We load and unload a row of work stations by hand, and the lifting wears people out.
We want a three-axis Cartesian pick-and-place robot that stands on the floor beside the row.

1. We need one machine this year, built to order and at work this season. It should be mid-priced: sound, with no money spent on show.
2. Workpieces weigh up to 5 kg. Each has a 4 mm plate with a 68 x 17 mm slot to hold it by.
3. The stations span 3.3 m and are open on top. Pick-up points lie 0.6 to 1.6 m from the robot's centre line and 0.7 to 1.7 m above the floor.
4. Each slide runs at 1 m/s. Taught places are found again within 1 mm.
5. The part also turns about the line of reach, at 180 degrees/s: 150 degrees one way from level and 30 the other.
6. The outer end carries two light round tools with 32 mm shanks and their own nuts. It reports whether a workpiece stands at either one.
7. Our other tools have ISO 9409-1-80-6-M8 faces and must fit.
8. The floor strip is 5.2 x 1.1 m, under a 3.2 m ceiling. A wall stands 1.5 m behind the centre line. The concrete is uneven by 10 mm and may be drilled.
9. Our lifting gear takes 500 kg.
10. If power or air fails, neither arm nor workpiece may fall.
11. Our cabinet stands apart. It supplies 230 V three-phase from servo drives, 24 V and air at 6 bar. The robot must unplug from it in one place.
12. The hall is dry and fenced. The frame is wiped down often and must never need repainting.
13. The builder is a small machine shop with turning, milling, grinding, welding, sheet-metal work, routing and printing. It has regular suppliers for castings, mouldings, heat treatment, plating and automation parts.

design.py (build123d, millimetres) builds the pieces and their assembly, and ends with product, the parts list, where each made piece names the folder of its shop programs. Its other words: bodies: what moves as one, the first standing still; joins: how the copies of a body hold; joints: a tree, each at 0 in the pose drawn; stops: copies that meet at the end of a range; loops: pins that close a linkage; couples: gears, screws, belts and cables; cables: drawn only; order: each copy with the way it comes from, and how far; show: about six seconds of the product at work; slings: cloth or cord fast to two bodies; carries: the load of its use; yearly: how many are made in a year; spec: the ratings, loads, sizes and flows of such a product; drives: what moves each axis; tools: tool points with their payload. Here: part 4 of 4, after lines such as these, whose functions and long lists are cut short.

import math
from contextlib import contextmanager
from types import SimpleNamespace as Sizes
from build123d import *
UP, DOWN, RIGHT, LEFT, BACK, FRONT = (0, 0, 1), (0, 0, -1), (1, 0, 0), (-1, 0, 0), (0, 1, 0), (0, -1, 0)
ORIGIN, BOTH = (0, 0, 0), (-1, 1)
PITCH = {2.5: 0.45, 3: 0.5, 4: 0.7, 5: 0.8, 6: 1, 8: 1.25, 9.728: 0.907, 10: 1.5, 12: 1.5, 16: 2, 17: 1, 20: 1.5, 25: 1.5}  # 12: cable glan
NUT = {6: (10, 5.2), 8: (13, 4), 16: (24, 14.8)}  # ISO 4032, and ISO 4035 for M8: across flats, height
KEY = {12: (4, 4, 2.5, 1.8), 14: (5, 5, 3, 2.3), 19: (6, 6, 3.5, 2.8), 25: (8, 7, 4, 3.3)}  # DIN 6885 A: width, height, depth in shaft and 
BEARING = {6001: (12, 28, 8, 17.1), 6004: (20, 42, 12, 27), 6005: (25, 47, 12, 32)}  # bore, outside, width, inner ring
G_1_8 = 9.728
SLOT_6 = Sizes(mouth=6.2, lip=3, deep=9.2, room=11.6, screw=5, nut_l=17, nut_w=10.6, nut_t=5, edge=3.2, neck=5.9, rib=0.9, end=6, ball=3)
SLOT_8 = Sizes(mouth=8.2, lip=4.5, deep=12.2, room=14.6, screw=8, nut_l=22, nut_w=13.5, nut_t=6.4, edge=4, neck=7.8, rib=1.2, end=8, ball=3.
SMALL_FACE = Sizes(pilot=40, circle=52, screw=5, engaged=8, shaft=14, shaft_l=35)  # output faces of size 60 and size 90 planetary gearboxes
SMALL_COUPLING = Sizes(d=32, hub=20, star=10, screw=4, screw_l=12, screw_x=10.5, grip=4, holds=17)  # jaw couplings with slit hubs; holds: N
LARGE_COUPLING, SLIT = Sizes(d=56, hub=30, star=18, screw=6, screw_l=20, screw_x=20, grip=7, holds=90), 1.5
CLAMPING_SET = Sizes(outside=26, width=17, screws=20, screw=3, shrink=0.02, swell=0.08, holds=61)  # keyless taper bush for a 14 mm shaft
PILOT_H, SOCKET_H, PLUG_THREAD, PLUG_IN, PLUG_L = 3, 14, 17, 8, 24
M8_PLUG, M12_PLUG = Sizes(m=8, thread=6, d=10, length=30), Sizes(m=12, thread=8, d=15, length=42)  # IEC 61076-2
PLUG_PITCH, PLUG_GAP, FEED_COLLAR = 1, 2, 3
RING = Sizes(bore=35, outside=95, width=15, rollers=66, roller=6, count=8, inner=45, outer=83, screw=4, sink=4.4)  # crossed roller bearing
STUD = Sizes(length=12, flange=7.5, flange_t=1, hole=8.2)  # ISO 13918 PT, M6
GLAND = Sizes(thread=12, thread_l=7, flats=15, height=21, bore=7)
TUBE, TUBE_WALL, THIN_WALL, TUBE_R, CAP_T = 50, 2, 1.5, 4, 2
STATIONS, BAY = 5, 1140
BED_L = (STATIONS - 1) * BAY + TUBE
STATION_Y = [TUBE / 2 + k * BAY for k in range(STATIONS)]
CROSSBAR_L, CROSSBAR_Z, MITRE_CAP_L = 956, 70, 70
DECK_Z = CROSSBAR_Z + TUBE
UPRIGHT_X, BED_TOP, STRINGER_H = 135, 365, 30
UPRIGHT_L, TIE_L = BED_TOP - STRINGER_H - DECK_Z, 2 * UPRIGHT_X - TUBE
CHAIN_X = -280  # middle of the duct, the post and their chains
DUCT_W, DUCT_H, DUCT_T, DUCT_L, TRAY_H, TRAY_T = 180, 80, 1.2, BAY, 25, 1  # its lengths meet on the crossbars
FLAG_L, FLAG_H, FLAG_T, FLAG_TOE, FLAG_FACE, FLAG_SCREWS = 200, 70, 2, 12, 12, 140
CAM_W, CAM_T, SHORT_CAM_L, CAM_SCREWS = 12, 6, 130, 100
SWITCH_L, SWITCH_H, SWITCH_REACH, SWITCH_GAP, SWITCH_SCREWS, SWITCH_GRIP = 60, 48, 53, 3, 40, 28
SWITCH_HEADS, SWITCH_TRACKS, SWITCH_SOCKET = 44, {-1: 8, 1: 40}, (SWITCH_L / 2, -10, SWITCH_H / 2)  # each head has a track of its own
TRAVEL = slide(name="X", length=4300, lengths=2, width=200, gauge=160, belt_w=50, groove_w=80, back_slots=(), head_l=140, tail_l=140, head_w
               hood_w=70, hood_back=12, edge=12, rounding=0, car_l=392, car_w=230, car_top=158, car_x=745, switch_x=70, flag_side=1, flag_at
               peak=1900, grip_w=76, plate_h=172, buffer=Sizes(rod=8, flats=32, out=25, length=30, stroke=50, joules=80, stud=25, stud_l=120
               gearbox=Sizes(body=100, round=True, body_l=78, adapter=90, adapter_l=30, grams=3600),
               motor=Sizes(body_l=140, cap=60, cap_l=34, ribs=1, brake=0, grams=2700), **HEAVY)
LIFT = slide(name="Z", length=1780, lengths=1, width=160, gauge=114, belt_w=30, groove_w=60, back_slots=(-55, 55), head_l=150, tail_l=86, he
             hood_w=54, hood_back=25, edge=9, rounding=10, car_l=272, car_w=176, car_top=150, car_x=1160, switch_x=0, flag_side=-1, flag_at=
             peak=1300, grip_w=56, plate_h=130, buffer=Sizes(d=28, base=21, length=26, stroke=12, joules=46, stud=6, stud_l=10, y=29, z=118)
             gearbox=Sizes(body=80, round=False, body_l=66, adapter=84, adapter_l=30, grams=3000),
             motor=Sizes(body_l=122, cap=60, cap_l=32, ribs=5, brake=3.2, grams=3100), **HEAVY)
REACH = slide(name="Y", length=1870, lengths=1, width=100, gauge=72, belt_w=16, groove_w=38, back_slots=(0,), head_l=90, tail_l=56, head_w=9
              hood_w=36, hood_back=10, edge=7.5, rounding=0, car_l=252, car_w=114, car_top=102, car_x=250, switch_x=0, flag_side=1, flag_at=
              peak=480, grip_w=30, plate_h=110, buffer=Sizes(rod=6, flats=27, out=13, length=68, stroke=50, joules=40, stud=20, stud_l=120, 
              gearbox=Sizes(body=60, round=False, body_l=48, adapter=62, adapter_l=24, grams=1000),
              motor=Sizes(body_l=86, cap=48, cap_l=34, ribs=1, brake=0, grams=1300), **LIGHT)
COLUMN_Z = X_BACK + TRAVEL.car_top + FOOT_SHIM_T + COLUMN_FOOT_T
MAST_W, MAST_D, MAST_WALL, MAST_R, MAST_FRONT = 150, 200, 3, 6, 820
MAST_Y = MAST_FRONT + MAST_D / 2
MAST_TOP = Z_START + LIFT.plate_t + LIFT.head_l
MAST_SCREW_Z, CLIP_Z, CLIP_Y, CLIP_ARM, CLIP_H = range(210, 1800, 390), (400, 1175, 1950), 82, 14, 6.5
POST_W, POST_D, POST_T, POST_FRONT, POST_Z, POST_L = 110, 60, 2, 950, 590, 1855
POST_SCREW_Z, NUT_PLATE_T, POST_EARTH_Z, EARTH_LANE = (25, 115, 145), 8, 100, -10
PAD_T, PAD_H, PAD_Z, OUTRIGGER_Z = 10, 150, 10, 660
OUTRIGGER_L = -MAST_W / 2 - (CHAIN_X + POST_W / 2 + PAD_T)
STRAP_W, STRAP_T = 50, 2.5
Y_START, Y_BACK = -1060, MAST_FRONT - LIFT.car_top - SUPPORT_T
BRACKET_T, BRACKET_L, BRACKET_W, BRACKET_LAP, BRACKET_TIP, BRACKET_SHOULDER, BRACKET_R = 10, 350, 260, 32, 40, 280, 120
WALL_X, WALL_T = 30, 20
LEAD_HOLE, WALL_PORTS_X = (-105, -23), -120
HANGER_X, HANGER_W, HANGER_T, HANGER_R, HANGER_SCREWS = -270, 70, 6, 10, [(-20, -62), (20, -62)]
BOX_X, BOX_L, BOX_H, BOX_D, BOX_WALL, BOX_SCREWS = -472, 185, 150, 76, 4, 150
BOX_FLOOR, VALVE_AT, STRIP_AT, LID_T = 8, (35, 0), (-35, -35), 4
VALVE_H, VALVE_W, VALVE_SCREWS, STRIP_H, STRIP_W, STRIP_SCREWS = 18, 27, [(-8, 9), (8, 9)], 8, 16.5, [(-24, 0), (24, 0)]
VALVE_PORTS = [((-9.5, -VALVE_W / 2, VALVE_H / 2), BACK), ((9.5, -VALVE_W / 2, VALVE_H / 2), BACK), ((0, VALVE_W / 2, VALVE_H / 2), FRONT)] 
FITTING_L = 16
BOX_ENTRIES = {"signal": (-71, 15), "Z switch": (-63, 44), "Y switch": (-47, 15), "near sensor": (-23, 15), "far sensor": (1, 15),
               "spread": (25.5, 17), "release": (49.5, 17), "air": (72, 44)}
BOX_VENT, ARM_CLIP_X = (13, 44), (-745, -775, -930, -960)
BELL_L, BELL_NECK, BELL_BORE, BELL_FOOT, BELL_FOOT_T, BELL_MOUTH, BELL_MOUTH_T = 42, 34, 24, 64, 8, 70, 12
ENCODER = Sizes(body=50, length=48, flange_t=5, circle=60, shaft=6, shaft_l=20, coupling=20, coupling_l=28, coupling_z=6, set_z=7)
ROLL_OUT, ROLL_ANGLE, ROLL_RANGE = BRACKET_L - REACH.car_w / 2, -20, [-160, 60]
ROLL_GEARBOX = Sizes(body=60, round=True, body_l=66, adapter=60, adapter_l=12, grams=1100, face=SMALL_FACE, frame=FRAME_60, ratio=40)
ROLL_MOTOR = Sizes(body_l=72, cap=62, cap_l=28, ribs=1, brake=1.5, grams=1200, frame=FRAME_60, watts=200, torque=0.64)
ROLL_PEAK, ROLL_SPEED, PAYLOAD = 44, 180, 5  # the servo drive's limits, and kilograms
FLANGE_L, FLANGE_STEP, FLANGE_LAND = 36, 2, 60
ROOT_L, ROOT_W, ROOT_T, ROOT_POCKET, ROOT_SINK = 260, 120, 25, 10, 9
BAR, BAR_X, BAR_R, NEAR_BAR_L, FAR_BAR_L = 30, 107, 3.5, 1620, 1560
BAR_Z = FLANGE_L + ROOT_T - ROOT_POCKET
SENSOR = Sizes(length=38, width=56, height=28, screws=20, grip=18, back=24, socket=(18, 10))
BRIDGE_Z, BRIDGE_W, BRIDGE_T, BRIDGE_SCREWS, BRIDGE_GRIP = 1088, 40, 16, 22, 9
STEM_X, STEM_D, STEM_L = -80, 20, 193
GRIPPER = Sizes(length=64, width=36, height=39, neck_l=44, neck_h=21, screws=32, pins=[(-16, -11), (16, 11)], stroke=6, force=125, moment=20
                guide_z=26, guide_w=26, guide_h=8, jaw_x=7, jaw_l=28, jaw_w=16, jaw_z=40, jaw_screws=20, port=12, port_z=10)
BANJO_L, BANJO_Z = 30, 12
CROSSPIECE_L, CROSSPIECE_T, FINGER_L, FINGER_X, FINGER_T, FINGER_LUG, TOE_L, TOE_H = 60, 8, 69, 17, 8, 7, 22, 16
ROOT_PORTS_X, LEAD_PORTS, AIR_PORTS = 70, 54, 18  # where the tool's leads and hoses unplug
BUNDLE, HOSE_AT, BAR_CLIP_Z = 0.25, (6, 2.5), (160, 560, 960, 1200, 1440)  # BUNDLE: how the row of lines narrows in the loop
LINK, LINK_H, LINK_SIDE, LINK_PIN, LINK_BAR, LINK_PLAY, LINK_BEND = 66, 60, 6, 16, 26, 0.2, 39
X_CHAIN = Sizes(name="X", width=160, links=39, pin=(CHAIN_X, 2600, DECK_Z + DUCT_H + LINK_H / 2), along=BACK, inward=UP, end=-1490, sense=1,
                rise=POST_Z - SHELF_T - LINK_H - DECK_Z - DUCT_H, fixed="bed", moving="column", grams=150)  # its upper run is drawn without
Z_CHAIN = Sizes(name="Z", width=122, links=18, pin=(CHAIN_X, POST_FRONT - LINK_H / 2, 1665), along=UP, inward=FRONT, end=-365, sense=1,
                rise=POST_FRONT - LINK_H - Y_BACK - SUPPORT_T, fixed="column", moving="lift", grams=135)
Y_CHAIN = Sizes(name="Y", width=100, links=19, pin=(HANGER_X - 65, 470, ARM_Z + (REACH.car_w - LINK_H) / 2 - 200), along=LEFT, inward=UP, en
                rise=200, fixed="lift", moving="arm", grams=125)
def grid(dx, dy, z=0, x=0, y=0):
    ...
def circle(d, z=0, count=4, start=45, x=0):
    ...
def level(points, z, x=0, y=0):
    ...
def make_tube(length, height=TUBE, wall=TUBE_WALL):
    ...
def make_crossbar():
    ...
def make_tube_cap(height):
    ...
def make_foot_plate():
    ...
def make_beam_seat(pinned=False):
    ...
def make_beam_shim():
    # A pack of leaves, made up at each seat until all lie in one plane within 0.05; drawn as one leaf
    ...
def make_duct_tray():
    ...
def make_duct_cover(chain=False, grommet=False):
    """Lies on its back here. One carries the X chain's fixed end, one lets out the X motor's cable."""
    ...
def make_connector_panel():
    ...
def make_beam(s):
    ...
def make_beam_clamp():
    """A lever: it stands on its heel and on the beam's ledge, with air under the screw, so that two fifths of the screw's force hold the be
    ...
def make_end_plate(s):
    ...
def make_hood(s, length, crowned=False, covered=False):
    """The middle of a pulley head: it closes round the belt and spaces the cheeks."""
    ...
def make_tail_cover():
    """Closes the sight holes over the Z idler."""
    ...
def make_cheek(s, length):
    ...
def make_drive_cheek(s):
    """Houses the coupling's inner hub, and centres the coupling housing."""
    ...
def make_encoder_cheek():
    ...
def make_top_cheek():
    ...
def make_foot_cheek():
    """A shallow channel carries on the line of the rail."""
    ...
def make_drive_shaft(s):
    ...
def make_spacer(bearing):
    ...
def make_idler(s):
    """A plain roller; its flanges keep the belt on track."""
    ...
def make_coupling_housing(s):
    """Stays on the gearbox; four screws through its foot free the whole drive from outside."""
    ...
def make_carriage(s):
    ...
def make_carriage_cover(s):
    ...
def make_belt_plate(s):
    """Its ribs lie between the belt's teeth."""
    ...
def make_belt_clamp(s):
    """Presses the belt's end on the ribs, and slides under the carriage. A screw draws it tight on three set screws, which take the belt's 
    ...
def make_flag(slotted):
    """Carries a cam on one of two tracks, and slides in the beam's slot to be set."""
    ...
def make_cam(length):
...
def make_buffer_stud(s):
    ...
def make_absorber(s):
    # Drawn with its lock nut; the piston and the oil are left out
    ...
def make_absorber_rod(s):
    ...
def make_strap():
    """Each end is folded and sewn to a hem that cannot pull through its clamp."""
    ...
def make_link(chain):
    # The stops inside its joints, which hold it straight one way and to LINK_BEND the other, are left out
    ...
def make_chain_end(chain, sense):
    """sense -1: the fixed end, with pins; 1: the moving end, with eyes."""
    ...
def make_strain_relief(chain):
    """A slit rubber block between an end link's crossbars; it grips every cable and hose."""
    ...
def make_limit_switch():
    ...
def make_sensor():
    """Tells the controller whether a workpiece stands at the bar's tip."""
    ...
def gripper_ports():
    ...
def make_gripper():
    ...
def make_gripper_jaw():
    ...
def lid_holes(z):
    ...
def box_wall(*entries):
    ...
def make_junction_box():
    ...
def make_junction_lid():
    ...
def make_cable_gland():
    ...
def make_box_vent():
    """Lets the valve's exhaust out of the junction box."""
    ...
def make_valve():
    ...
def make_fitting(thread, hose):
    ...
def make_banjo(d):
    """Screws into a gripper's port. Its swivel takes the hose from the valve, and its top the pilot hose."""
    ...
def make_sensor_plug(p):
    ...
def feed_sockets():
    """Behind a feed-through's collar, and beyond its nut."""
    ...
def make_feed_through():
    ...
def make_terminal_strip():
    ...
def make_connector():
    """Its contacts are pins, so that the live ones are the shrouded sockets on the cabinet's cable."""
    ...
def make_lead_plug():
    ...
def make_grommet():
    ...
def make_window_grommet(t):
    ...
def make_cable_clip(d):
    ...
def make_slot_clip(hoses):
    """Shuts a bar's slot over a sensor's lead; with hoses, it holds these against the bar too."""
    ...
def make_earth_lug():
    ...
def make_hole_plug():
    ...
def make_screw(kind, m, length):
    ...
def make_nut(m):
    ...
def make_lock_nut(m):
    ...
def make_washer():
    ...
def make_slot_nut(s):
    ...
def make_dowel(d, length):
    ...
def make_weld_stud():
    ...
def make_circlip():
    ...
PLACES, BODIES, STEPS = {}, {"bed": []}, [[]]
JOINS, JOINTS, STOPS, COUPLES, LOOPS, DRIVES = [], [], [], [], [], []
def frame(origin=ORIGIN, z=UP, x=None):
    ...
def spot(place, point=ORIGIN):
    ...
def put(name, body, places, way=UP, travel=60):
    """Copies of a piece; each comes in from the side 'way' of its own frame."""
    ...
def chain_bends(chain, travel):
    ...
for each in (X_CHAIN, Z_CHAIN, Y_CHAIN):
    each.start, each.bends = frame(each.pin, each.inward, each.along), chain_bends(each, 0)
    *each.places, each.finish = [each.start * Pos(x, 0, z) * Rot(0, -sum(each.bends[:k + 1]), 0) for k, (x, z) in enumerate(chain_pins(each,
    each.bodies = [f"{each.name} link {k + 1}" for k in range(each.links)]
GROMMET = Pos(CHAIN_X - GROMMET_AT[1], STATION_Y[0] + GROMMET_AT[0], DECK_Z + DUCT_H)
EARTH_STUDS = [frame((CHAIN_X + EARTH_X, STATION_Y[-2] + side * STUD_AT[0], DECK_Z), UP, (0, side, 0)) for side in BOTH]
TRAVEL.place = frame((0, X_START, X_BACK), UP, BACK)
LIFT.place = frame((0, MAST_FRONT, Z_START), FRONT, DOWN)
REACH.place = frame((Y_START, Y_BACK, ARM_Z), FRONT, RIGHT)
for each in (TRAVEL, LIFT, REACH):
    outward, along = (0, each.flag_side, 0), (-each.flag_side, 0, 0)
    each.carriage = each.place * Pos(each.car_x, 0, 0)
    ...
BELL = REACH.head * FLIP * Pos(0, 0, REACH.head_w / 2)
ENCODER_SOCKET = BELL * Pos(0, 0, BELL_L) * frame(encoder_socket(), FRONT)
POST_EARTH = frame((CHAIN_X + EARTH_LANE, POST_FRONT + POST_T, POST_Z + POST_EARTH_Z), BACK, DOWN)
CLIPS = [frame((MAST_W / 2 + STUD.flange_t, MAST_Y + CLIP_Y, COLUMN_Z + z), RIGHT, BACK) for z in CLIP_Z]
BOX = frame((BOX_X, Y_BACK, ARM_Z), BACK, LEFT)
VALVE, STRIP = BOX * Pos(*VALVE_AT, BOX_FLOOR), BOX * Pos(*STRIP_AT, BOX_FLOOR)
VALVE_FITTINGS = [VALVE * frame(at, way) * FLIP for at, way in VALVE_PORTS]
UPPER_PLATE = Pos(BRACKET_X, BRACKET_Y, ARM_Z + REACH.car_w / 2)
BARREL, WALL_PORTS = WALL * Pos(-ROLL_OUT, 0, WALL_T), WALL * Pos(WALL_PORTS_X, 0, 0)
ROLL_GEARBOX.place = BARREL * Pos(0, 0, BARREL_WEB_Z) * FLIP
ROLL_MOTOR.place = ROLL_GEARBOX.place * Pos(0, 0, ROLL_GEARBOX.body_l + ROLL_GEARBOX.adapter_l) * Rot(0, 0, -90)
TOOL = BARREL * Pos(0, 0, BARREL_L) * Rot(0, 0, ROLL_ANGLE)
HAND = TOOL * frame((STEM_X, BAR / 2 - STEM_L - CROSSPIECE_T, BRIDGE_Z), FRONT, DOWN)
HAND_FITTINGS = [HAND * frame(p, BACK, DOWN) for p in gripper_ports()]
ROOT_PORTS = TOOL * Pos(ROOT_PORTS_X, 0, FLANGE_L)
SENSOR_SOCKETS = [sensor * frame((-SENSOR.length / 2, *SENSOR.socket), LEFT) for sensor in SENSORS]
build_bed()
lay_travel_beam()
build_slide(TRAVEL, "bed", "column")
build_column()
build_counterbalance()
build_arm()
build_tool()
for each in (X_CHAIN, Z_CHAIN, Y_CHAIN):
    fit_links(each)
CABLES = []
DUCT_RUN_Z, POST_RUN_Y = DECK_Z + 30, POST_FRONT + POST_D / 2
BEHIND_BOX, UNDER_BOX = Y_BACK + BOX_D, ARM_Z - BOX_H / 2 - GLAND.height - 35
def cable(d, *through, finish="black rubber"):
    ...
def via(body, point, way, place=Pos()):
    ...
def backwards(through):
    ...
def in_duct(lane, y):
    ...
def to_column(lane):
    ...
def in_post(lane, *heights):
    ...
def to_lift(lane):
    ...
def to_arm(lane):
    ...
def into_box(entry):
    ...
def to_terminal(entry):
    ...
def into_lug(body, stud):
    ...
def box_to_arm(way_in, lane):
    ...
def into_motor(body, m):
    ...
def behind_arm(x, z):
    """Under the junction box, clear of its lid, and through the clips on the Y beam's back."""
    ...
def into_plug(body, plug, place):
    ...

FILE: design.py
def to_tool(y, before, after, finish):
    """A line in three lengths: to the bracket's wall, in a slack loop that winds under the barrel as the tool rolls, and on from the root plate."""
    (_, _, back), (_, _, front) = [point for point, _ in feed_sockets()]
    plug = PLUG_GAP + M8_PLUG.length
    wall, root = [[via(body, (0, side * y, z), UP, place) for z in ((-FITTING_L, t + FITTING_L) if finish == HOSE else (back - plug, front + plug))]
                  for body, place, t, side in (("arm", WALL_PORTS, WALL_T, 1), ("tool", ROOT_PORTS, ROOT_T, -1))]
    out = BUNDLE * y
    loop = [((215, 12 + out, 68), RIGHT), ((262 + out, -14, 68), FRONT), ((215, -40 - out, 68), LEFT), ((120, -40 - out, 68), LEFT)]
    cable(4, *before, wall[0], finish=finish)
    cable(4, wall[1], *[via("arm", point, way, BARREL) for point, way in loop], root[0], finish=finish)
    cable(4, root[1], *after, finish=finish)


def across_tool(y, z):
    return [via("tool", (x, y, FLANGE_L + ROOT_T + z), LEFT, TOOL) for x in (ROOT_PORTS_X - 28, 45 - BAR_X)]


GREY, GREEN, HOSE = "grey rubber", "green rubber", "#cfd8de plastic"
cable(5, *in_duct(EARTH_LANE, STATION_Y[-2] + 250), via("bed", (CHAIN_X + EARTH_LANE, STATION_Y[-2] + 140, DECK_Z + 12), FRONT), into_lug("bed", EARTH_STUDS[1]), finish=GREEN)
cable(5, *backwards([into_lug("bed", EARTH_STUDS[0])]), via("bed", (CHAIN_X + EARTH_LANE, STATION_Y[-2] - 140, DECK_Z + 12), FRONT), *to_column(EARTH_LANE)[1:],
      *in_post(EARTH_LANE), into_lug("column", POST_EARTH), finish=GREEN)
cable(10, *in_duct(49, 300), via("bed", (0, 45, DUCT_RUN_Z - DECK_Z - DUCT_H), FRONT, GROMMET), via("bed", (0, 0, -4), UP, GROMMET), via("bed", (0, 0, 65), UP, GROMMET),
      via("bed", (-25, -122, 60), UP, TRAVEL.motor.place), into_motor("bed", TRAVEL.motor))
cable(10, *to_column(10), *in_post(10), via("column", (CHAIN_X + 20, MAST_Y + MAST_D / 2 + 10, OUTRIGGER_Z + 10), (1, 1, 1)), via("column", (-MAST_W / 2, MAST_Y + MAST_D / 2 + 12, OUTRIGGER_Z + 30), RIGHT),
      via("column", (MAST_W / 2 + 5, MAST_Y + MAST_D / 2 + 5, COLUMN_Z + CLIP_Z[0] - 110), (1, -1, 4)),
      *[via("column", (-CLIP_ARM, y, CLIP_H), BACK, clip) for clip in CLIPS for y in (-8, 8)],
      via("column", (MAST_W / 2 + 70, MAST_Y + 40, MAST_TOP - 20), (2, -1, 0)), into_motor("column", LIFT.motor))
cable(4, *to_column(20), via("column", (SWITCH_L + 45, 20, SWITCH_H + 20), DOWN, TRAVEL.switch), into_plug("column", M12_PLUG, TRAVEL.socket))
cable(9, *to_lift(-38), *behind_arm(CHAIN_X - 90, CLIP_ARM), via("lift", (0, -106, REACH.motor.body_l - 60), UP, REACH.motor.place), into_motor("lift", REACH.motor))
cable(5, *to_lift(-30), *behind_arm(CHAIN_X - 93, -CLIP_ARM), via("lift", (0, -2 * ENCODER.body, BELL_L), UP, BELL), into_plug("lift", M12_PLUG, ENCODER_SOCKET))
cable(6, *to_lift(-23), via("lift", (CHAIN_X - 70, Y_BACK + 44, UNDER_BOX - 12), LEFT), via("lift", (BOX_X - 30, Y_BACK + 44, UNDER_BOX), LEFT), *into_box("air"),
      via("lift", (BOX_ENTRIES["air"][0], 35, BOX_ENTRIES["air"][1]), BACK, BOX), via("lift", (VALVE_AT[0] + 18, 58, 30), (-4, 0, -3), BOX), via("lift", (0, 0, FITTING_L), DOWN, VALVE_FITTINGS[2]), finish=HOSE)
cable(7, *to_lift(27), via("lift", (CHAIN_X - 30, Y_BACK + 22, UNDER_BOX), LEFT), via("lift", (CHAIN_X - 85, Y_BACK + 14, UNDER_BOX), LEFT), *to_terminal("signal"), finish=GREY)
cable(9, *to_lift(37), via("lift", (HANGER_X + 80, Y_BACK - 15, Y_CHAIN.pin[2] + 10), (1, -3, -1)), *to_arm(-28), via("arm", (-14, -130, ROLL_MOTOR.body_l - 40), (1, 3, 0), ROLL_MOTOR.place),
      into_motor("arm", ROLL_MOTOR))
cable(4, *backwards([into_plug("lift", M12_PLUG, LIFT.socket)]), via("lift", (CHAIN_X + 90, Y_BACK + 30, UNDER_BOX + 25), LEFT), via("lift", (CHAIN_X - 90, Y_BACK + 30, UNDER_BOX + 10), LEFT),
      *into_box("Z switch"), *[via("lift", (BOX_ENTRIES["Z switch"][0] - STRIP_AT[0], y, z), way, STRIP) for y, z, way in ((20, 45, BACK), (40, 25, DOWN), (20, 5, FRONT), (STRIP_W / 2, 5, FRONT))],
      finish=GREY)
cable(4, *box_to_arm(to_terminal("Y switch"), 20), via("arm", (LEAD_HOLE[0] + 70, LEAD_HOLE[1] - 20, -30), BACK, UPPER_PLATE), via("arm", (LEAD_HOLE[0] + 20, LEAD_HOLE[1], -24), LEFT, UPPER_PLATE),
      via("arm", (*LEAD_HOLE, 0), UP, UPPER_PLATE), via("arm", (*LEAD_HOLE, BRACKET_T), UP, UPPER_PLATE), into_plug("arm", M12_PLUG, REACH.socket), finish=GREY)
cable(4, via("lift", (4, STRIP_W / 2, 5), BACK, STRIP), via("lift", (4, -STRIP_AT[1] - 11, 5), BACK, STRIP), finish=GREY)  # the valve's coil
to_tool(-LEAD_PORTS / 2, box_to_arm(to_terminal("far sensor"), 9),
        [via("tool", (BAR_X - 25, 3, BAR_CLIP_Z[0] - 38), (2, -1, 3), TOOL), *[via("tool", (BAR_X - 9, 0, z), UP, TOOL) for z in (BAR_CLIP_Z[0] - 10, BAR_CLIP_Z[-1] + 10)], via("tool", (BAR_X - 22, -6, BAR_CLIP_Z[-1] + 50), (0, -1, 3), TOOL),
         into_plug("tool", M8_PLUG, SENSOR_SOCKETS[1])], GREY)
to_tool(LEAD_PORTS / 2, box_to_arm(to_terminal("near sensor"), 2),
        [*across_tool(0, 62), *[via("tool", (9 - BAR_X, 0, z), UP, TOOL) for z in (BAR_CLIP_Z[0] - 10, BAR_CLIP_Z[-1] + 10)],
         via("tool", (23 - BAR_X, 6, BAR_CLIP_Z[-1] + 50), (0, 1, 3), TOOL), via("tool", (10 - BAR_X, 21, BAR_CLIP_Z[-1] + 100), (-1, 0, 2), TOOL),
         into_plug("tool", M8_PLUG, SENSOR_SOCKETS[0])], GREY)
for entry, lane, side, outlet, fitting in zip(("spread", "release"), (-5, -12), (1, -1), VALVE_FITTINGS, HAND_FITTINGS):
    to_tool(-side * AIR_PORTS / 2, box_to_arm(into_box(entry) + [via("lift", (0, 0, FITTING_L), DOWN, outlet)], lane),
            [*across_tool(HOSE_AT[0] * side, 40), *[via("tool", (BAR / 2 + HOSE_AT[1] - BAR_X, HOSE_AT[0] * side, z), UP, TOOL) for z in (BAR_Z + 80, BRIDGE_Z - 90)],
             via("tool", (STEM_L - 50, 0, BANJO_Z), LEFT, fitting), via("tool", (FITTING_L, 0, BANJO_Z), LEFT, fitting)], HOSE)
cable(4, via("tool", (0, 0, BANJO_L), UP, HAND_FITTINGS[1]), via("tool", (0, GRIPPER.width / 2 + BANJO_L + GRIPPER.port, GRIPPER.port_z), LEFT, HAND),
      via("tool", (0, 0, BANJO_L), DOWN, HAND_FITTINGS[0]), finish=HOSE)  # the check valve's pilot

# The short lead that hangs under the Z motor: 24 V on its plug frees the brake for service, with the carriage propped.
LEAD_PLUG = frame((200, 740, 2318), (1, 0, -1))
cable(7, via("column", (-LIFT.frame.square / 2, 0, 14), LEFT, LIFT.motor.place), via("column", (200, 742, 2442), (-2, 0, -1)), via("column", (160, 740, 2385), DOWN), via("column", ORIGIN, UP, LEAD_PLUG))
put("Lead plug", "column", [LEAD_PLUG])


def work_cycle(moves, rate=12):
    show, now = [], {}
    for seconds, targets in moves:
        start, count = dict(now), round(seconds * rate)
        for k in range(1, count + 1):
            part = (1 - math.cos(math.pi * k / count)) / 2
            move = {axis: round(start.get(axis, 0) * (1 - part) + target * part, 2) for axis, target in targets.items()}
            for chain in (X_CHAIN, Z_CHAIN, Y_CHAIN):
                if chain.name in targets:
                    move |= {body: round(bend - drawn, 4) for body, bend, drawn in zip(chain.bodies, chain_bends(chain, move[chain.name]), chain.bends)}
            show.append({"move": {joint: value for joint, value in move.items() if value != now.get(joint, 0)}, "seconds": 1 / rate, "steady": True})
            now |= move
    return show


SHOW = work_cycle([
    (1.25, {"Y": 750, "roll": -ROLL_ANGLE, "grip": GRIPPER.stroke}),  # reach in, level, with the fingers together
    (0.5, {"Z": -300}),  # down into the workpiece
    (0.25, {"grip": 0}),  # spread the fingers
    (1, {"Z": 320, "Y": 200, "roll": -70}),  # lift it out and tip it
    (1.75, {"X": 1100, "Y": 750, "Z": -200, "roll": -ROLL_ANGLE}),  # carry it along the bed
    (0.25, {"Z": -300}),  # set it down
    (0.25, {"grip": GRIPPER.stroke}),  # let go
    (0.25, {"Z": -200}),  # rise clear
    (1.75, {"X": 0, "Y": 0, "Z": 0, "roll": 0, "grip": 0})])


# ================================================================ parts list
def made(material, finish, *names):
    return {name: {"folder": name.lower().replace(" ", "_"), "material": material, "finish": finish} for name in names}


def bought(name, material, finish, grams, threads=(), **more):
    return {"bought": name, "material": material, "finish": finish, "grams": round(grams, 1), **({"threads": list(threads)} if threads else {}), **more}


def threads(points, way, m, depth, male=False, pitch=None):
    return [{"male": male, "d": m, "pitch": pitch or PITCH[m], "from": list(p), "to": [a + depth * b for a, b in zip(p, way)]} for p in points]


def socket_thread(plug, point, way):
    return threads([point], way, plug.m, PLUG_GAP + plug.thread, True, PLUG_PITCH)


def on_slides(*names, axes="XYZ"):
    return [f"{axis} {name}" for name in names for axis in axes]


ALUMINIUM, STAINLESS = "aluminium 6061-T6", "stainless steel 304"
BRIGHT, BLUE, BLACK = "anodised aluminium", "#2f3d66 anodised aluminium", "#1b1c1f anodised aluminium"
PIECES = {
    **made(STAINLESS, "stainless steel", "Crossbar", "Crossbar cap", "Foot plate", "Upright", "Tie", "Low stringer", "Top stringer", "Stringer cap", "Beam seat", "Joint seat", "Connector panel",
           "Duct tray", "Front duct cover", "Duct cover", "Chain duct cover", "Column foot", "Foot shim", "Mast", "Mast lid", "Outrigger", "Post pad", "Nut plate", "Chain post", "Chain shelf"),
    **made("aluminium 6063-T6", "aluminium", "X beam"),
    **made("aluminium 6063-T6", BRIGHT, *on_slides("beam", axes="YZ"), "Near bar", "Far bar"),
    **made(ALUMINIUM, BLUE, *on_slides("end plate", "cheek", "drive cheek"), "Z top cheek", "Y encoder cheek", "X carriage", "X carriage cover"),
    **made(ALUMINIUM, BLACK, *on_slides("hood"), *on_slides("drive hood", axes="YZ"), "Large coupling housing", "Small coupling housing", "Z tail cover"),
    **made(ALUMINIUM, BRIGHT, *on_slides("carriage", "carriage cover", axes="YZ"), "Beam clamp", "Crown plate", "Wheel cheek", "Wheel", "Strap anchor", "Strap clamp", "Arm support",
           "Upper bracket plate", "Lower bracket plate", "Bracket wall", "Root plate", "Tip eye", "Bridge", "Crosspiece", "Finger"),
    **made(ALUMINIUM, "aluminium", *on_slides("belt plate", "belt clamp"), "Encoder bell", "Roll barrel", "Stem"),
    **made("aluminium 7075-T6", "aluminium", "Roll flange"),
    **made("aluminium 5052-H32", BRIGHT, "Chain hanger", "Loop tray"),
    **made("aluminium 5052-H32", "aluminium", "Beam shim"),
    **made("mild steel S235", "zinc steel", "Cam", "Short cam"),
    **made("galvanised steel DX51D", "zinc steel", "Flag", "Slotted flag"),
    **made("steel C45", "blackened steel", *on_slides("drive shaft", "idler"), "Large spacer", "Small spacer", "Wheel axle"),
    **made("mild steel S235", "grey paint", "Counterweight", "Weight lug"),
    **made("acetal (POM)", "white plastic", "Weight guide")}

for n, g, m, paint in (("X", TRAVEL.gearbox, TRAVEL.motor, "white"), ("Z", LIFT.gearbox, LIFT.motor, "black"), ("Y", REACH.gearbox, REACH.motor, "white"), ("Roll", ROLL_GEARBOX, ROLL_MOTOR, "black")):
    gearbox = f"planetary gearbox {g.body} across, {g.ratio}:1, smooth output shaft {g.face.shaft} x {g.face.shaft_l}"
    motor = f"AC servo motor {m.watts} W 230 V, {m.torque} N m, 3000 rpm, {m.frame.square} x {m.body_l + m.cap_l}, absolute encoder" + f", 24 V holding brake {m.brake} N m" * (m.brake > 0)
    PIECES |= {
        f"{n} gearbox case": bought(gearbox, "steel", f"{paint} paint", 0.5 * g.grams, threads(circle(g.face.circle), UP, g.face.screw, g.face.engaged + 2)),
        f"{n} gearbox adapter": bought(gearbox, "aluminium", "#d5d8da paint", 0.15 * g.grams,
                                       threads(circle(g.frame.circle, g.body_l + g.adapter_l), DOWN, g.frame.screw, g.frame.screw_l - g.frame.flange + 2)),
        f"{n} gearbox carrier": bought(gearbox, "steel", "steel", 0.3 * g.grams),
        f"{n} gearbox sun": bought(gearbox, "steel", "steel", 0.05 * g.grams),
        f"{n} motor": bought(motor, "aluminium", "black paint", 0.7 * m.grams, threads([motor_socket(m)], BACK, PLUG_THREAD, PLUG_IN + 1)),
        f"{n} motor rotor": bought(motor, "steel", "steel", 0.3 * m.grams)}

for s, pulley_g, hub_g, colour in ((TRAVEL, 340, 170, "#d8d6c8"), (LIFT, 260, 170, "black"), (REACH, 35, 38, "black")):
    c, b = s.coupling, s.buffer
    rail, coupling = f"profile rail and carriage {s.rail.width}, standard, {s.length} long, {s.rail.kn} kN", f"backlash-free jaw coupling {c.d} x {2 * c.hub + c.star}"
    hub_thread = threads([(c.screw_x, SLIT / 2, c.hub / 2)], BACK, c.screw, c.screw_l - c.grip)
    if s is LIFT:
        buffer = f"elastomer profile damper {b.d} x {b.length} M{b.stud}, {b.joules} J in {b.stroke} mm"
        PIECES |= {f"{s.name} buffer": bought(buffer, "rubber", "black rubber", 0.0008 * b.length * b.d ** 2),
                   f"{s.name} buffer stud": bought(buffer, "steel", "zinc steel", 0.012 * b.base ** 2, threads([ORIGIN], DOWN, b.stud, b.stud_l, True))}
    else:
        absorber = f"adjustable hydraulic shock absorber M{b.stud} x {PITCH[b.stud]}, {b.joules} J in {b.stroke} mm, with lock nut"
        PIECES |= {f"{s.name} absorber": bought(absorber, "steel", "blackened steel", 0.005 * b.stud ** 2 * b.stud_l, threads([ORIGIN], DOWN, b.stud, b.stud_l, True)),
                   f"{s.name} absorber rod": bought(absorber, "steel", "steel", 0.4 * b.rod ** 2)}
    PIECES |= {
        f"{s.name} rail": bought(rail, "bearing steel", "ground steel", s.rail.kg_m * s.length),
        f"{s.name} ball block": bought(rail, "bearing steel", "ground steel", s.rail.grams, threads(grid(s.rail.along, s.rail.across, s.rail.top), DOWN, s.rail.screw, s.rail.deep)),
        f"{s.name} belt": bought(f"timing belt round-tooth {s.belt.pitch} mm, {s.belt_w} wide, {s.loop:.0f} long, steel cords", "rubber", f"{colour} rubber",
                                 s.belt.g_m_mm * s.belt_w * s.loop / 1000, flexible=True),
        f"{s.name} pulley": bought(f"timing pulley HTD {s.belt.pitch}M, {s.belt.teeth} teeth, for a {s.belt_w} belt, bore {BEARING[s.bearing][0]}, keyway", "aluminium", "aluminium", pulley_g),
        f"{s.size} coupling hub": bought(f"clamp hub of {coupling}, bore {s.face.shaft}, {c.holds} N m", "aluminium", "aluminium", hub_g, hub_thread),
        f"{s.size} coupling hub" + " 10" * (s.stub != s.face.shaft): bought(f"clamp hub of {coupling}, bore {s.stub}, {c.holds} N m", "aluminium", "aluminium", hub_g, hub_thread),
        f"{s.size} coupling star": bought(f"spider of {coupling}, 98 Shore A", "TPU", "red plastic", hub_g / 10)}
    wide, high = KEY[BEARING[s.bearing][0]][:2]
    PIECES[f"{s.size} pulley key"] = bought(f"parallel key DIN6885 A {wide} x {high} x {s.pulley_key}, steel C45", "steel C45", "steel", 0.0074 * wide * high * s.pulley_key)

for c in (X_CHAIN, Z_CHAIN, Y_CHAIN):
    size = f"pitch {LINK}, {c.width} x {LINK_H}"
    PIECES |= {f"{c.name} chain link": bought(f"drag chain link, {size}", "PA6-GF30", "black plastic", c.grams),
               f"{c.name} strain relief": bought(f"slit strain relief insert for drag chain, {size}", "rubber", "black rubber", 1.2 * (c.width - 4 * LINK_SIDE)),
               f"{c.name} chain fixed end": bought(f"drag chain end bracket with pins, {size}", "steel", "zinc steel", 2.5 * c.width),
               f"{c.name} chain moving end": bought(f"drag chain end bracket with eyes, {size}", "steel", "blackened steel", 2.5 * c.width)}

ROLLER_BEARING = f"bolted crossed roller bearing {RING.bore} x {RING.outside} x {RING.width}, static 22.3 kN"
AIR_GRIPPER = f"parallel gripper, pneumatic cylinders 18 with rack and pinion, stroke {GRIPPER.stroke} mm and {GRIPPER.force} N a jaw at 6 bar, T-slot guides for {GRIPPER.moment} N m"
GLAND_THREAD = threads([ORIGIN], DOWN, GLAND.thread, GLAND.thread_l, True)
PIECES |= {
    "Roller bearing outer ring": bought(ROLLER_BEARING, "bearing steel", "ground steel", 371),
    "Roller bearing inner ring": bought(ROLLER_BEARING, "bearing steel", "ground steel", 249, threads(circle(RING.inner, RING.width, RING.count), DOWN, RING.screw, RING.width)),
    "Gripper": bought(AIR_GRIPPER, "aluminium", BRIGHT, 210, threads(grid(GRIPPER.screws, 0), UP, 5, 10) + threads(gripper_ports(), FRONT, 5, 6)),
    "Gripper jaw": bought(AIR_GRIPPER, "steel", "steel", 60, threads(finger_holes(GRIPPER.jaw_z), DOWN, 4, 8)),
    "Clamping set": bought(f"keyless taper clamping set {SMALL_FACE.shaft} x {CLAMPING_SET.outside} x {CLAMPING_SET.width}, {CLAMPING_SET.holds} N m", "steel", "steel", 50),
    "Encoder": bought("incremental rotary encoder 50 mm, 24 V, 6 mm shaft", "aluminium", "black paint", 190, socket_thread(M12_PLUG, encoder_socket(), FRONT)),
    "Encoder shaft": bought("incremental rotary encoder 50 mm, 24 V, 6 mm shaft", "steel", "steel", 10),
    "Encoder coupling": bought("beam coupling 20 x 28, bores 6 and 10", "aluminium", "aluminium", 18,
                               threads([(0, -ENCODER.coupling / 2, z) for z in (ENCODER.set_z, ENCODER.coupling_l - ENCODER.set_z)], BACK, 4, 5)),
    "Strap": bought(f"polyester webbing {STRAP_W} x {STRAP_T}, 20 kN, sewn ends", "webbing", "white fabric", 260, flexible=True),
    "Circlip": bought("bore circlip DIN 472 42 x 1.75, groove 44.5 x 1.85", "spring steel", "blackened steel", 5.4, flexible=True),
    "Limit switch": bought("inductive limit switch, 2 heads, 5 mm range on steel, 24 V PNP, normally closed", "aluminium", "#3a3d42 paint", 280, socket_thread(M12_PLUG, SWITCH_SOCKET, RIGHT)),
    "Sensor": bought("photoelectric sensor, diffuse, 24 V PNP", "ABS", "#2a56a8 plastic", 70, socket_thread(M8_PLUG, (-SENSOR.length / 2, *SENSOR.socket), LEFT)),
    "Feed-through": bought("circular connector M8 A, 4 poles, panel feed-through, 30 V 3 A", "brass", "nickel", 14,
                           threads([ORIGIN], UP, M8_PLUG.m, ROOT_T + NUT[M8_PLUG.m][1], True, PLUG_PITCH) + [t for end in feed_sockets() for t in socket_thread(M8_PLUG, *end)]),
    "Junction box": bought(f"die-cast junction box {BOX_L} x {BOX_H} x {BOX_D + LID_T}, base, drilled and tapped to order", "aluminium", "light grey paint", 950,
                           threads(lid_holes(BOX_D), DOWN, 4, 12) + threads(level(VALVE_SCREWS, BOX_FLOOR, *VALVE_AT), DOWN, 3, BOX_FLOOR)
                           + threads(level(STRIP_SCREWS, BOX_FLOOR, *STRIP_AT), DOWN, 2.5, BOX_FLOOR) + threads(box_wall(*BOX_ENTRIES.values(), BOX_VENT), BACK, GLAND.thread, BOX_WALL)),
    "Junction box lid": bought(f"die-cast junction box {BOX_L} x {BOX_H} x {BOX_D + LID_T}, lid", "aluminium", "light grey paint", 290),
    "Cable gland": bought("nylon cable gland M12 x 1.5 for 3.5 to 7 mm, without locknut", "PA6", "light grey plastic", 3.9, GLAND_THREAD),
    "Box vent": bought("breather plug M12 x 1.5, nylon", "PA6", "light grey plastic", 2, GLAND_THREAD),
    "Valve": bought("5/2-way air valve G1/8, with a 24 V 2 W coil", "aluminium", "aluminium", 121, [t for at, way in VALVE_PORTS for t in threads([at], way, G_1_8, 8)]),
    "Outlet fitting": bought("push-in air connector G1/8, 4 mm tube, straight, 10 bar", "brass", "nickel", 9, threads([ORIGIN], DOWN, G_1_8, 4, True)),
    "Supply fitting": bought("push-in air connector G1/8, 6 mm tube, straight, 10 bar", "brass", "nickel", 10, threads([ORIGIN], DOWN, G_1_8, 4, True)),
    "Bulkhead fitting": bought("push-in air connector M5, 4 mm tube, straight, 10 bar", "brass", "nickel", 4, threads([ORIGIN], DOWN, 5, 4, True)),
    "Gripper fitting": bought("push-in air connector M5, 4 mm tube, swivel run tee, 10 bar", "brass", "nickel", 9, threads([ORIGIN], DOWN, 5, 4, True)),
    "Check valve": bought("pilot-operated check valve M5, with push-in air connectors for 4 mm tube, 10 bar", "brass", "nickel", 21, threads([ORIGIN], DOWN, 5, 4, True)),
    "Terminal strip": bought("10-way screw terminal row, 2.5 mm2, 24 A", "PA6", "white plastic", 22),
    "Connector": bought("power inlet: heavy-duty modular connector with pin inserts, size 24 B, 500 V 16 A, with air module", "aluminium", "grey paint", 330),
    "Motor plug": bought("M17 hybrid servo plug, keyed, 630 V 20 A", "zinc", "black paint", 45, threads([ORIGIN], DOWN, PLUG_THREAD, PLUG_IN, True)),
    "Lead plug": bought("M12 plug, keyed, 4 poles", "PA6", "black plastic", 12),
    "Grommet": bought("rubber grommet for a 16 mm hole, 16 x 12", "rubber", "black rubber", 1.3, flexible=True),
    "Duct window grommet": bought(f"grommet strip for {DUCT_T} mm sheet", "rubber", "black rubber", 4, flexible=True),
    "Post window grommet": bought(f"grommet strip for {POST_T} mm sheet", "rubber", "black rubber", 5, flexible=True),
    "Large washer": bought("large or penny washer ISO7093 M8, 24 x 2, zinc steel", "steel", "zinc steel", 6.2),
    "Cable clip": bought("rubber-lined steel cable clamp for 9 to 10 mm, M6", "steel", "zinc steel", 8),
    "Small cable clip": bought("rubber-lined steel cable clamp for 5 mm, M6", "steel", "zinc steel", 8),
    "Slot clip": bought("push-in cable clip for profile, slot 6", "TPE", "light grey plastic", 0.5),
    "Hose clip": bought("push-in clip for profile, slot 6, for two 4 mm tubes", "TPE", "light grey plastic", 2),
    "Earth lug": bought("bare ring terminal 6 mm2, M6", "copper", "tin", 2.1),
    "Hole plug": bought("hole plug 20 mm, flat head 24, panel 0.8 to 3.2", "PA6", "light grey plastic", 1.3),
    "Weld stud": bought("weld stud M6 x 12, ISO 13918 PT, stainless", STAINLESS, "stainless steel", 2.3, threads([(0, 0, STUD.flange_t)], UP, 6, STUD.length - STUD.flange_t, True))}

for plug, grams in ((M8_PLUG, 6), (M12_PLUG, 15)):
    PIECES[f"M{plug.m} plug"] = bought(f"circular cable plug M{plug.m} A, keyed, moulded, straight, 30 V 2 A", "PA6", "black plastic", grams, threads([ORIGIN], UP, plug.m, plug.thread, pitch=PLUG_PITCH))
for slot, grams in ((SLOT_6, 6.4), (SLOT_8, 12.6)):
    PIECES[f"Slot nut M{slot.screw}"] = bought(f"T-slot nut for profile, slot {slot.mouth:.0f}, M{slot.screw}, drop-in with ball, steel", "steel", "zinc steel", grams,
                                               threads([(0, 0, slot.rib)], DOWN, slot.screw, slot.rib + slot.nut_t))
STANDARDS = {"Cap screw ": "ISO4762 ", "Sunk screw ": "ISO10642 ", "Set screw ": "ISO4026 ", "Jack screw ": "ISO4017 ", "Tapping screw M": "TAPPING ",
             "Nut ": "ISO4032 ", "Thin nut ": "ISO4035 ", "Lock nut ": "ISO7040 ", "Dowel ": "ISO2338 ", "Bearing ": "BEARING "}
PIECES |= {name: {"bought": standard + name[len(word):].split()[0]} for name in PLACES for word, standard in STANDARDS.items() if name.startswith(word) and name not in PIECES}


def copies(name, piece):
    return [place * piece for place in PLACES[name]]


if __name__ == "__main__":
    assembly = Compound(children=[
        *copies("Crossbar", make_crossbar()),  # Crossbar
        *copies("Crossbar cap", make_tube_cap(MITRE_CAP_L)),  # Crossbar cap
        *copies("Foot plate", make_foot_plate()),  # Foot plate
        *copies("Upright", make_tube(UPRIGHT_L)),  # Upright
        *copies("Tie", make_tube(TIE_L)),  # Tie
        *copies("Low stringer", make_tube(BAY - TUBE, wall=THIN_WALL)),  # Low stringer
        *copies("Top stringer", make_tube(BED_L - 2 * CAP_T, STRINGER_H)),  # Top stringer
        *copies("Stringer cap", make_tube_cap(STRINGER_H)),  # Stringer cap
        *copies("Beam seat", make_beam_seat()),  # Beam seat
        *copies("Joint seat", make_beam_seat(pinned=True)),  # Joint seat
        *copies("Beam shim", make_beam_shim()),  # Beam shim
        *copies("Connector panel", make_connector_panel()),  # Connector panel
        *copies("Duct tray", make_duct_tray()),  # Duct tray
        *copies("Front duct cover", make_duct_cover(grommet=True)),  # Front duct cover
        *copies("Duct cover", make_duct_cover()),  # Duct cover
        *copies("Chain duct cover", make_duct_cover(chain=True)),  # Chain duct cover
        *copies("X beam", make_beam(TRAVEL)),  # X beam
        *copies("Beam clamp", make_beam_clamp()),  # Beam clamp
        *copies("X carriage", make_carriage(TRAVEL)),  # X carriage
        *copies("X belt plate", make_belt_plate(TRAVEL)),  # X belt plate
        *copies("X belt clamp", make_belt_clamp(TRAVEL)),  # X belt clamp
        *copies("X end plate", make_end_plate(TRAVEL)),  # X end plate
        *copies("X hood", make_hood(TRAVEL, TRAVEL.tail_l)),  # X hood
        *copies("X drive shaft", make_drive_shaft(TRAVEL)),  # X drive shaft
        *copies("Large spacer", make_spacer(TRAVEL.bearing)),  # Large spacer
        *copies("Large coupling housing", make_coupling_housing(TRAVEL)),  # Large coupling housing
        *copies("X drive cheek", make_drive_cheek(TRAVEL)),  # X drive cheek
        *copies("X cheek", make_cheek(TRAVEL, TRAVEL.tail_l)),  # X cheek
        *copies("X idler", make_idler(TRAVEL)),  # X idler
        *copies("X carriage cover", make_carriage_cover(TRAVEL)),  # X carriage cover
        *copies("Slotted flag", make_flag(slotted=True)),  # Slotted flag
        *copies("Cam", make_cam(FLAG_L)),  # Cam
        *copies("Short cam", make_cam(SHORT_CAM_L)),  # Short cam
        *copies("Column foot", make_column_foot()),  # Column foot
        *copies("Foot shim", make_foot_shim()),  # Foot shim
        *copies("Mast", make_mast()),  # Mast
        *copies("Outrigger", make_tube(OUTRIGGER_L)),  # Outrigger
        *copies("Post pad", make_post_pad()),  # Post pad
        *copies("Z beam", make_beam(LIFT)),  # Z beam
        *copies("Z carriage", make_carriage(LIFT)),  # Z carriage
        *copies("Z belt plate", make_belt_plate(LIFT)),  # Z belt plate
        *copies("Z belt clamp", make_belt_clamp(LIFT)),  # Z belt clamp
        *copies("Z end plate", make_end_plate(LIFT)),  # Z end plate
        *copies("Z drive hood", make_hood(LIFT, LIFT.head_l, crowned=True)),  # Z drive hood
        *copies("Z hood", make_hood(LIFT, LIFT.tail_l, covered=True)),  # Z hood
        *copies("Z drive shaft", make_drive_shaft(LIFT)),  # Z drive shaft
        *copies("Z drive cheek", make_drive_cheek(LIFT)),  # Z drive cheek
        *copies("Z top cheek", make_top_cheek()),  # Z top cheek
        *copies("Z idler", make_idler(LIFT)),  # Z idler
        *copies("Z cheek", make_foot_cheek()),  # Z cheek
        *copies("Z tail cover", make_tail_cover()),  # Z tail cover
        *copies("Z carriage cover", make_carriage_cover(LIFT)),  # Z carriage cover
        *copies("Flag", make_flag(slotted=False)),  # Flag
        *copies("Chain post", make_chain_post()),  # Chain post
        *copies("Chain shelf", make_chain_shelf()),  # Chain shelf
        *copies("Nut plate", make_nut_plate()),  # Nut plate
        *copies("Counterweight", make_counterweight()),  # Counterweight
        *copies("Weight lug", make_weight_lug()),  # Weight lug
        *copies("Weight guide", make_weight_guide()),  # Weight guide
        *copies("Strap clamp", make_strap_clamp()),  # Strap clamp
        *copies("Crown plate", make_crown_plate()),  # Crown plate
        *copies("Wheel cheek", make_wheel_cheek()),  # Wheel cheek
        *copies("Wheel", make_wheel()),  # Wheel
        *copies("Wheel axle", make_wheel_axle()),  # Wheel axle
        *copies("Strap anchor", make_strap_anchor()),  # Strap anchor
        *copies("Mast lid", make_mast_lid()),  # Mast lid
        *copies("Arm support", make_arm_support()),  # Arm support
        *copies("Y beam", make_beam(REACH)),  # Y beam
        *copies("Y carriage", make_carriage(REACH)),  # Y carriage
        *copies("Y belt plate", make_belt_plate(REACH)),  # Y belt plate
        *copies("Y belt clamp", make_belt_clamp(REACH)),  # Y belt clamp
        *copies("Y end plate", make_end_plate(REACH)),  # Y end plate
        *copies("Y drive hood", make_hood(REACH, REACH.head_l)),  # Y drive hood
        *copies("Y hood", make_hood(REACH, REACH.tail_l)),  # Y hood
        *copies("Y drive shaft", make_drive_shaft(REACH)),  # Y drive shaft
        *copies("Small spacer", make_spacer(REACH.bearing)),  # Small spacer
        *copies("Small coupling housing", make_coupling_housing(REACH)),  # Small coupling housing
        *copies("Y drive cheek", make_drive_cheek(REACH)),  # Y drive cheek
        *copies("Y encoder cheek", make_encoder_cheek()),  # Y encoder cheek
        *copies("Encoder bell", make_encoder_bell()),  # Encoder bell
        *copies("Y idler", make_idler(REACH)),  # Y idler
        *copies("Y cheek", make_cheek(REACH, REACH.tail_l)),  # Y cheek
        *copies("Y carriage cover", make_carriage_cover(REACH)),  # Y carriage cover
        *copies("Chain hanger", make_chain_hanger()),  # Chain hanger
        *copies("Lower bracket plate", make_bracket_plate(upper=False)),  # Lower bracket plate
        *copies("Loop tray", make_loop_tray()),  # Loop tray
        *copies("Bracket wall", make_bracket_wall()),  # Bracket wall
        *copies("Roll barrel", make_roll_barrel()),  # Roll barrel
        *copies("Roll flange", make_roll_flange()),  # Roll flange
        *copies("Upper bracket plate", make_bracket_plate(upper=True)),  # Upper bracket plate
        *copies("Root plate", make_root_plate()),  # Root plate
        *copies("Near bar", make_bar(NEAR_BAR_L)),  # Near bar
        *copies("Far bar", make_bar(FAR_BAR_L)),  # Far bar
        *copies("Tip eye", make_tip_eye()),  # Tip eye
        *copies("Bridge", make_bridge()),  # Bridge
        *copies("Stem", make_stem()),  # Stem
        *copies("Crosspiece", make_crosspiece()),  # Crosspiece
        *copies("Finger", make_finger()),  # Finger
        *copies("Weld stud", make_weld_stud()),  # Weld stud
        *copies("Earth lug", make_earth_lug()),  # Earth lug
        *copies("Connector", make_connector()),  # Connector
        *copies("Grommet", make_grommet()),  # Grommet
        *copies("Duct window grommet", make_window_grommet(DUCT_T)),  # Duct window grommet
        *copies("X chain fixed end", make_chain_end(X_CHAIN, -1)),  # X chain fixed end
        *copies("Slot nut M5", make_slot_nut(SLOT_6)),  # Slot nut M5
        *copies("X rail", make_rail(TRAVEL)),  # X rail
        *copies("X ball block", make_ball_block(TRAVEL.rail)),  # X ball block
        *copies("X absorber rod", make_absorber_rod(TRAVEL)),  # X absorber rod
        *copies("X absorber", make_absorber(TRAVEL)),  # X absorber
        *copies("Large pulley key", make_key(BEARING[TRAVEL.bearing][0], TRAVEL.pulley_key)),  # Large pulley key
        *copies("X pulley", make_pulley(TRAVEL)),  # X pulley
        *copies("X gearbox case", make_gearbox_case(TRAVEL.gearbox)),  # X gearbox case
        *copies("X gearbox adapter", make_gearbox_adapter(TRAVEL.gearbox)),  # X gearbox adapter
        *copies("X gearbox carrier", make_gearbox_carrier(TRAVEL.gearbox)),  # X gearbox carrier
        *copies("X gearbox sun", make_gearbox_sun(TRAVEL.gearbox)),  # X gearbox sun
        *copies("Large coupling hub", make_coupling_hub(LARGE_COUPLING, TRAVEL.face.shaft)),  # Large coupling hub
        *copies("Large coupling star", make_coupling_star(LARGE_COUPLING)),  # Large coupling star
        *copies("X motor", make_motor(TRAVEL.motor)),  # X motor
        *copies("X motor rotor", make_rotor(TRAVEL.motor)),  # X motor rotor
        *copies("Motor plug", make_motor_plug()),  # Motor plug
        *copies("X belt", make_belt(TRAVEL)),  # X belt
        *copies("Limit switch", make_limit_switch()),  # Limit switch
        *copies("Slot nut M8", make_slot_nut(SLOT_8)),  # Slot nut M8
        *copies("Z rail", make_rail(LIFT)),  # Z rail
        *copies("Z ball block", make_ball_block(LIFT.rail)),  # Z ball block
        *copies("Z buffer", make_buffer(LIFT)),  # Z buffer
        *copies("Z buffer stud", make_buffer_stud(LIFT)),  # Z buffer stud
        *copies("Z pulley", make_pulley(LIFT)),  # Z pulley
        *copies("Z gearbox case", make_gearbox_case(LIFT.gearbox)),  # Z gearbox case
        *copies("Z gearbox adapter", make_gearbox_adapter(LIFT.gearbox)),  # Z gearbox adapter
        *copies("Z gearbox carrier", make_gearbox_carrier(LIFT.gearbox)),  # Z gearbox carrier
        *copies("Z gearbox sun", make_gearbox_sun(LIFT.gearbox)),  # Z gearbox sun
        *copies("Z motor", make_motor(LIFT.motor)),  # Z motor
        *copies("Z motor rotor", make_rotor(LIFT.motor)),  # Z motor rotor
        *copies("Z belt", make_belt(LIFT)),  # Z belt
        *copies("Hole plug", make_hole_plug()),  # Hole plug
        *copies("X chain moving end", make_chain_end(X_CHAIN, 1)),  # X chain moving end
        *copies("Post window grommet", make_window_grommet(POST_T)),  # Post window grommet
        *copies("Z chain fixed end", make_chain_end(Z_CHAIN, -1)),  # Z chain fixed end
        *copies("Cable clip", make_cable_clip(10)),  # Cable clip
        *copies("Large washer", make_washer()),  # Large washer
        *copies("Circlip", make_circlip()),  # Circlip
        *copies("Strap", make_strap()),  # Strap
        *copies("Z chain moving end", make_chain_end(Z_CHAIN, 1)),  # Z chain moving end
        *copies("Y rail", make_rail(REACH)),  # Y rail
        *copies("Y ball block", make_ball_block(REACH.rail)),  # Y ball block
        *copies("Y absorber rod", make_absorber_rod(REACH)),  # Y absorber rod
        *copies("Y absorber", make_absorber(REACH)),  # Y absorber
        *copies("Small pulley key", make_key(BEARING[REACH.bearing][0], REACH.pulley_key)),  # Small pulley key
        *copies("Y pulley", make_pulley(REACH)),  # Y pulley
        *copies("Y gearbox case", make_gearbox_case(REACH.gearbox)),  # Y gearbox case
        *copies("Y gearbox adapter", make_gearbox_adapter(REACH.gearbox)),  # Y gearbox adapter
        *copies("Y gearbox carrier", make_gearbox_carrier(REACH.gearbox)),  # Y gearbox carrier
        *copies("Y gearbox sun", make_gearbox_sun(REACH.gearbox)),  # Y gearbox sun
        *copies("Small coupling hub", make_coupling_hub(SMALL_COUPLING, REACH.face.shaft)),  # Small coupling hub
        *copies("Small coupling star", make_coupling_star(SMALL_COUPLING)),  # Small coupling star
        *copies("Small coupling hub 10", make_coupling_hub(SMALL_COUPLING, REACH.stub)),  # Small coupling hub 10
        *copies("Y motor", make_motor(REACH.motor)),  # Y motor
        *copies("Y motor rotor", make_rotor(REACH.motor)),  # Y motor rotor
        *copies("Y belt", make_belt(REACH)),  # Y belt
        *copies("Encoder", make_encoder()),  # Encoder
        *copies("Encoder shaft", make_encoder_shaft()),  # Encoder shaft
        *copies("Encoder coupling", make_encoder_coupling()),  # Encoder coupling
        *copies("Junction box", make_junction_box()),  # Junction box
        *copies("Cable gland", make_cable_gland()),  # Cable gland
        *copies("Box vent", make_box_vent()),  # Box vent
        *copies("Valve", make_valve()),  # Valve
        *copies("Outlet fitting", make_fitting(G_1_8, 4)),  # Outlet fitting
        *copies("Supply fitting", make_fitting(G_1_8, 6)),  # Supply fitting
        *copies("Terminal strip", make_terminal_strip()),  # Terminal strip
        *copies("Junction box lid", make_junction_lid()),  # Junction box lid
        *copies("Small cable clip", make_cable_clip(5)),  # Small cable clip
        *copies("Y chain fixed end", make_chain_end(Y_CHAIN, -1)),  # Y chain fixed end
        *copies("Roll gearbox case", make_gearbox_case(ROLL_GEARBOX)),  # Roll gearbox case
        *copies("Roll gearbox adapter", make_gearbox_adapter(ROLL_GEARBOX)),  # Roll gearbox adapter
        *copies("Roll gearbox carrier", make_gearbox_carrier(ROLL_GEARBOX)),  # Roll gearbox carrier
        *copies("Roll gearbox sun", make_gearbox_sun(ROLL_GEARBOX)),  # Roll gearbox sun
        *copies("Roller bearing outer ring", make_roller_ring(inner=False)),  # Roller bearing outer ring
        *copies("Roller bearing inner ring", make_roller_ring(inner=True)),  # Roller bearing inner ring
        *copies("Roll motor", make_motor(ROLL_MOTOR)),  # Roll motor
        *copies("Roll motor rotor", make_rotor(ROLL_MOTOR)),  # Roll motor rotor
        *copies("Y chain moving end", make_chain_end(Y_CHAIN, 1)),  # Y chain moving end
        *copies("Clamping set", make_clamping_set()),  # Clamping set
        *copies("Feed-through", make_feed_through()),  # Feed-through
        *copies("Bulkhead fitting", make_fitting(5, 4)),  # Bulkhead fitting
        *copies("M8 plug", make_sensor_plug(M8_PLUG)),  # M8 plug
        *copies("M12 plug", make_sensor_plug(M12_PLUG)),  # M12 plug
        *copies("Hose clip", make_slot_clip(hoses=True)),  # Hose clip
        *copies("Slot clip", make_slot_clip(hoses=False)),  # Slot clip
        *copies("Sensor", make_sensor()),  # Sensor
        *copies("Gripper", make_gripper()),  # Gripper
        *copies("Gripper jaw", make_gripper_jaw()),  # Gripper jaw
        *copies("Gripper fitting", make_banjo(10)),  # Gripper fitting
        *copies("Check valve", make_banjo(12)),  # Check valve
        *copies("X chain link", make_link(X_CHAIN)),  # X chain link
        *copies("X strain relief", make_strain_relief(X_CHAIN)),  # X strain relief
        *copies("Z chain link", make_link(Z_CHAIN)),  # Z chain link
        *copies("Z strain relief", make_strain_relief(Z_CHAIN)),  # Z strain relief
        *copies("Y chain link", make_link(Y_CHAIN)),  # Y chain link
        *copies("Y strain relief", make_strain_relief(Y_CHAIN)),  # Y strain relief
        *copies("Lead plug", make_lead_plug()),  # Lead plug
        *copies("Bearing 6001 inner ring", make_bearing_ring(6001, inner=True)),  # Bearing 6001 inner ring
        *copies("Bearing 6001 outer ring", make_bearing_ring(6001, inner=False)),  # Bearing 6001 outer ring
        *copies("Bearing 6004 inner ring", make_bearing_ring(6004, inner=True)),  # Bearing 6004 inner ring
        *copies("Bearing 6004 outer ring", make_bearing_ring(6004, inner=False)),  # Bearing 6004 outer ring
        *copies("Bearing 6005 inner ring", make_bearing_ring(6005, inner=True)),  # Bearing 6005 inner ring
        *copies("Bearing 6005 outer ring", make_bearing_ring(6005, inner=False)),  # Bearing 6005 outer ring
        *copies("Cap screw M10x30", make_screw("Cap", 10, 30)),  # Cap screw M10x30
        *copies("Cap screw M2.5x12", make_screw("Cap", 2.5, 12)),  # Cap screw M2.5x12
        *copies("Cap screw M3x25", make_screw("Cap", 3, 25)),  # Cap screw M3x25
        *copies("Cap screw M3x30", make_screw("Cap", 3, 30)),  # Cap screw M3x30
        *copies("Cap screw M4x12", make_screw("Cap", 4, 12)),  # Cap screw M4x12
        *copies("Cap screw M4x20", make_screw("Cap", 4, 20)),  # Cap screw M4x20
        *copies("Cap screw M4x25", make_screw("Cap", 4, 25)),  # Cap screw M4x25
        *copies("Cap screw M4x30", make_screw("Cap", 4, 30)),  # Cap screw M4x30
        *copies("Cap screw M4x8", make_screw("Cap", 4, 8)),  # Cap screw M4x8
        *copies("Cap screw M5x10", make_screw("Cap", 5, 10)),  # Cap screw M5x10
        *copies("Cap screw M5x12", make_screw("Cap", 5, 12)),  # Cap screw M5x12
        *copies("Cap screw M5x16", make_screw("Cap", 5, 16)),  # Cap screw M5x16
        *copies("Cap screw M5x20", make_screw("Cap", 5, 20)),  # Cap screw M5x20
        *copies("Cap screw M5x25", make_screw("Cap", 5, 25)),  # Cap screw M5x25
        *copies("Cap screw M5x35", make_screw("Cap", 5, 35)),  # Cap screw M5x35
        *copies("Cap screw M5x50", make_screw("Cap", 5, 50)),  # Cap screw M5x50
        *copies("Cap screw M5x55", make_screw("Cap", 5, 55)),  # Cap screw M5x55
        *copies("Cap screw M6x10", make_screw("Cap", 6, 10)),  # Cap screw M6x10
        *copies("Cap screw M6x12", make_screw("Cap", 6, 12)),  # Cap screw M6x12
        *copies("Cap screw M6x16", make_screw("Cap", 6, 16)),  # Cap screw M6x16
        *copies("Cap screw M6x20", make_screw("Cap", 6, 20)),  # Cap screw M6x20
        *copies("Cap screw M6x35", make_screw("Cap", 6, 35)),  # Cap screw M6x35
        *copies("Cap screw M6x40", make_screw("Cap", 6, 40)),  # Cap screw M6x40
        *copies("Cap screw M6x50", make_screw("Cap", 6, 50)),  # Cap screw M6x50
        *copies("Cap screw M8x14", make_screw("Cap", 8, 14)),  # Cap screw M8x14
        *copies("Cap screw M8x20", make_screw("Cap", 8, 20)),  # Cap screw M8x20
        *copies("Cap screw M8x25", make_screw("Cap", 8, 25)),  # Cap screw M8x25
        *copies("Cap screw M8x30", make_screw("Cap", 8, 30)),  # Cap screw M8x30
        *copies("Cap screw M8x35", make_screw("Cap", 8, 35)),  # Cap screw M8x35
        *copies("Cap screw M8x60", make_screw("Cap", 8, 60)),  # Cap screw M8x60
        *copies("Cap screw M8x80", make_screw("Cap", 8, 80)),  # Cap screw M8x80
        *copies("Dowel 3x10", make_dowel(3, 10)),  # Dowel 3x10
        *copies("Dowel 4x16", make_dowel(4, 16)),  # Dowel 4x16
        *copies("Dowel 6x16", make_dowel(6, 16)),  # Dowel 6x16
        *copies("Dowel 8x24", make_dowel(8, 24)),  # Dowel 8x24
        *copies("Jack screw M16x60", make_screw("Jack", 16, 60)),  # Jack screw M16x60
        *copies("Lock nut M6", make_lock_nut(6)),  # Lock nut M6
        *copies("Nut M16", make_nut(16)),  # Nut M16
        *copies("Set screw M3x16", make_screw("Set", 3, 16)),  # Set screw M3x16
        *copies("Set screw M4x5", make_screw("Set", 4, 5)),  # Set screw M4x5
        *copies("Set screw M6x25", make_screw("Set", 6, 25)),  # Set screw M6x25
        *copies("Sunk screw M6x25", make_screw("Sunk", 6, 25)),  # Sunk screw M6x25
        *copies("Sunk screw M8x30", make_screw("Sunk", 8, 30)),  # Sunk screw M8x30
        *copies("Tapping screw M3.5x9.5", make_screw("Tapping", 3.5, 9.5)),  # Tapping screw M3.5x9.5
        *copies("Thin nut M8x1", make_nut(8)),  # Thin nut M8x1
    ])

product = {
    "name": "Three-axis Cartesian pick-and-place robot",
    "yearly": 1,  # built to order by a small workshop
    "pieces": PIECES,
    "bodies": BODIES,
    "joins": JOINS,
    "joints": JOINTS,
    "stops": STOPS,
    "couples": COUPLES,
    "loops": LOOPS,
    "slings": [["Strap-1", "lift", "counterweight"]],
    "drives": DRIVES,
    "tools": [{"on": "Gripper-1", "at": spot(HAND, (0, 0, GRIPPER.jaw_z + FINGER_L - TOE_H / 2)), "payload_kg": PAYLOAD}],
    "carries": [{"on": ["Finger-1", "Finger-2"], "newtons": round(9.81 * PAYLOAD)}],
    "cables": CABLES,
    "order": STEPS[0],
    "show": SHOW,
    "spec": {"grams": 375000,
             "volts": 230, "watts": sum(m.watts for m in (TRAVEL.motor, LIFT.motor, REACH.motor, ROLL_MOTOR)),
             "flows": [{"of": "air", "bar": 6, "in": spot(VALVE_FITTINGS[2], (0, 0, FITTING_L / 2)), "out": spot(HAND_FITTINGS[0]), "bore": 2}]},
}
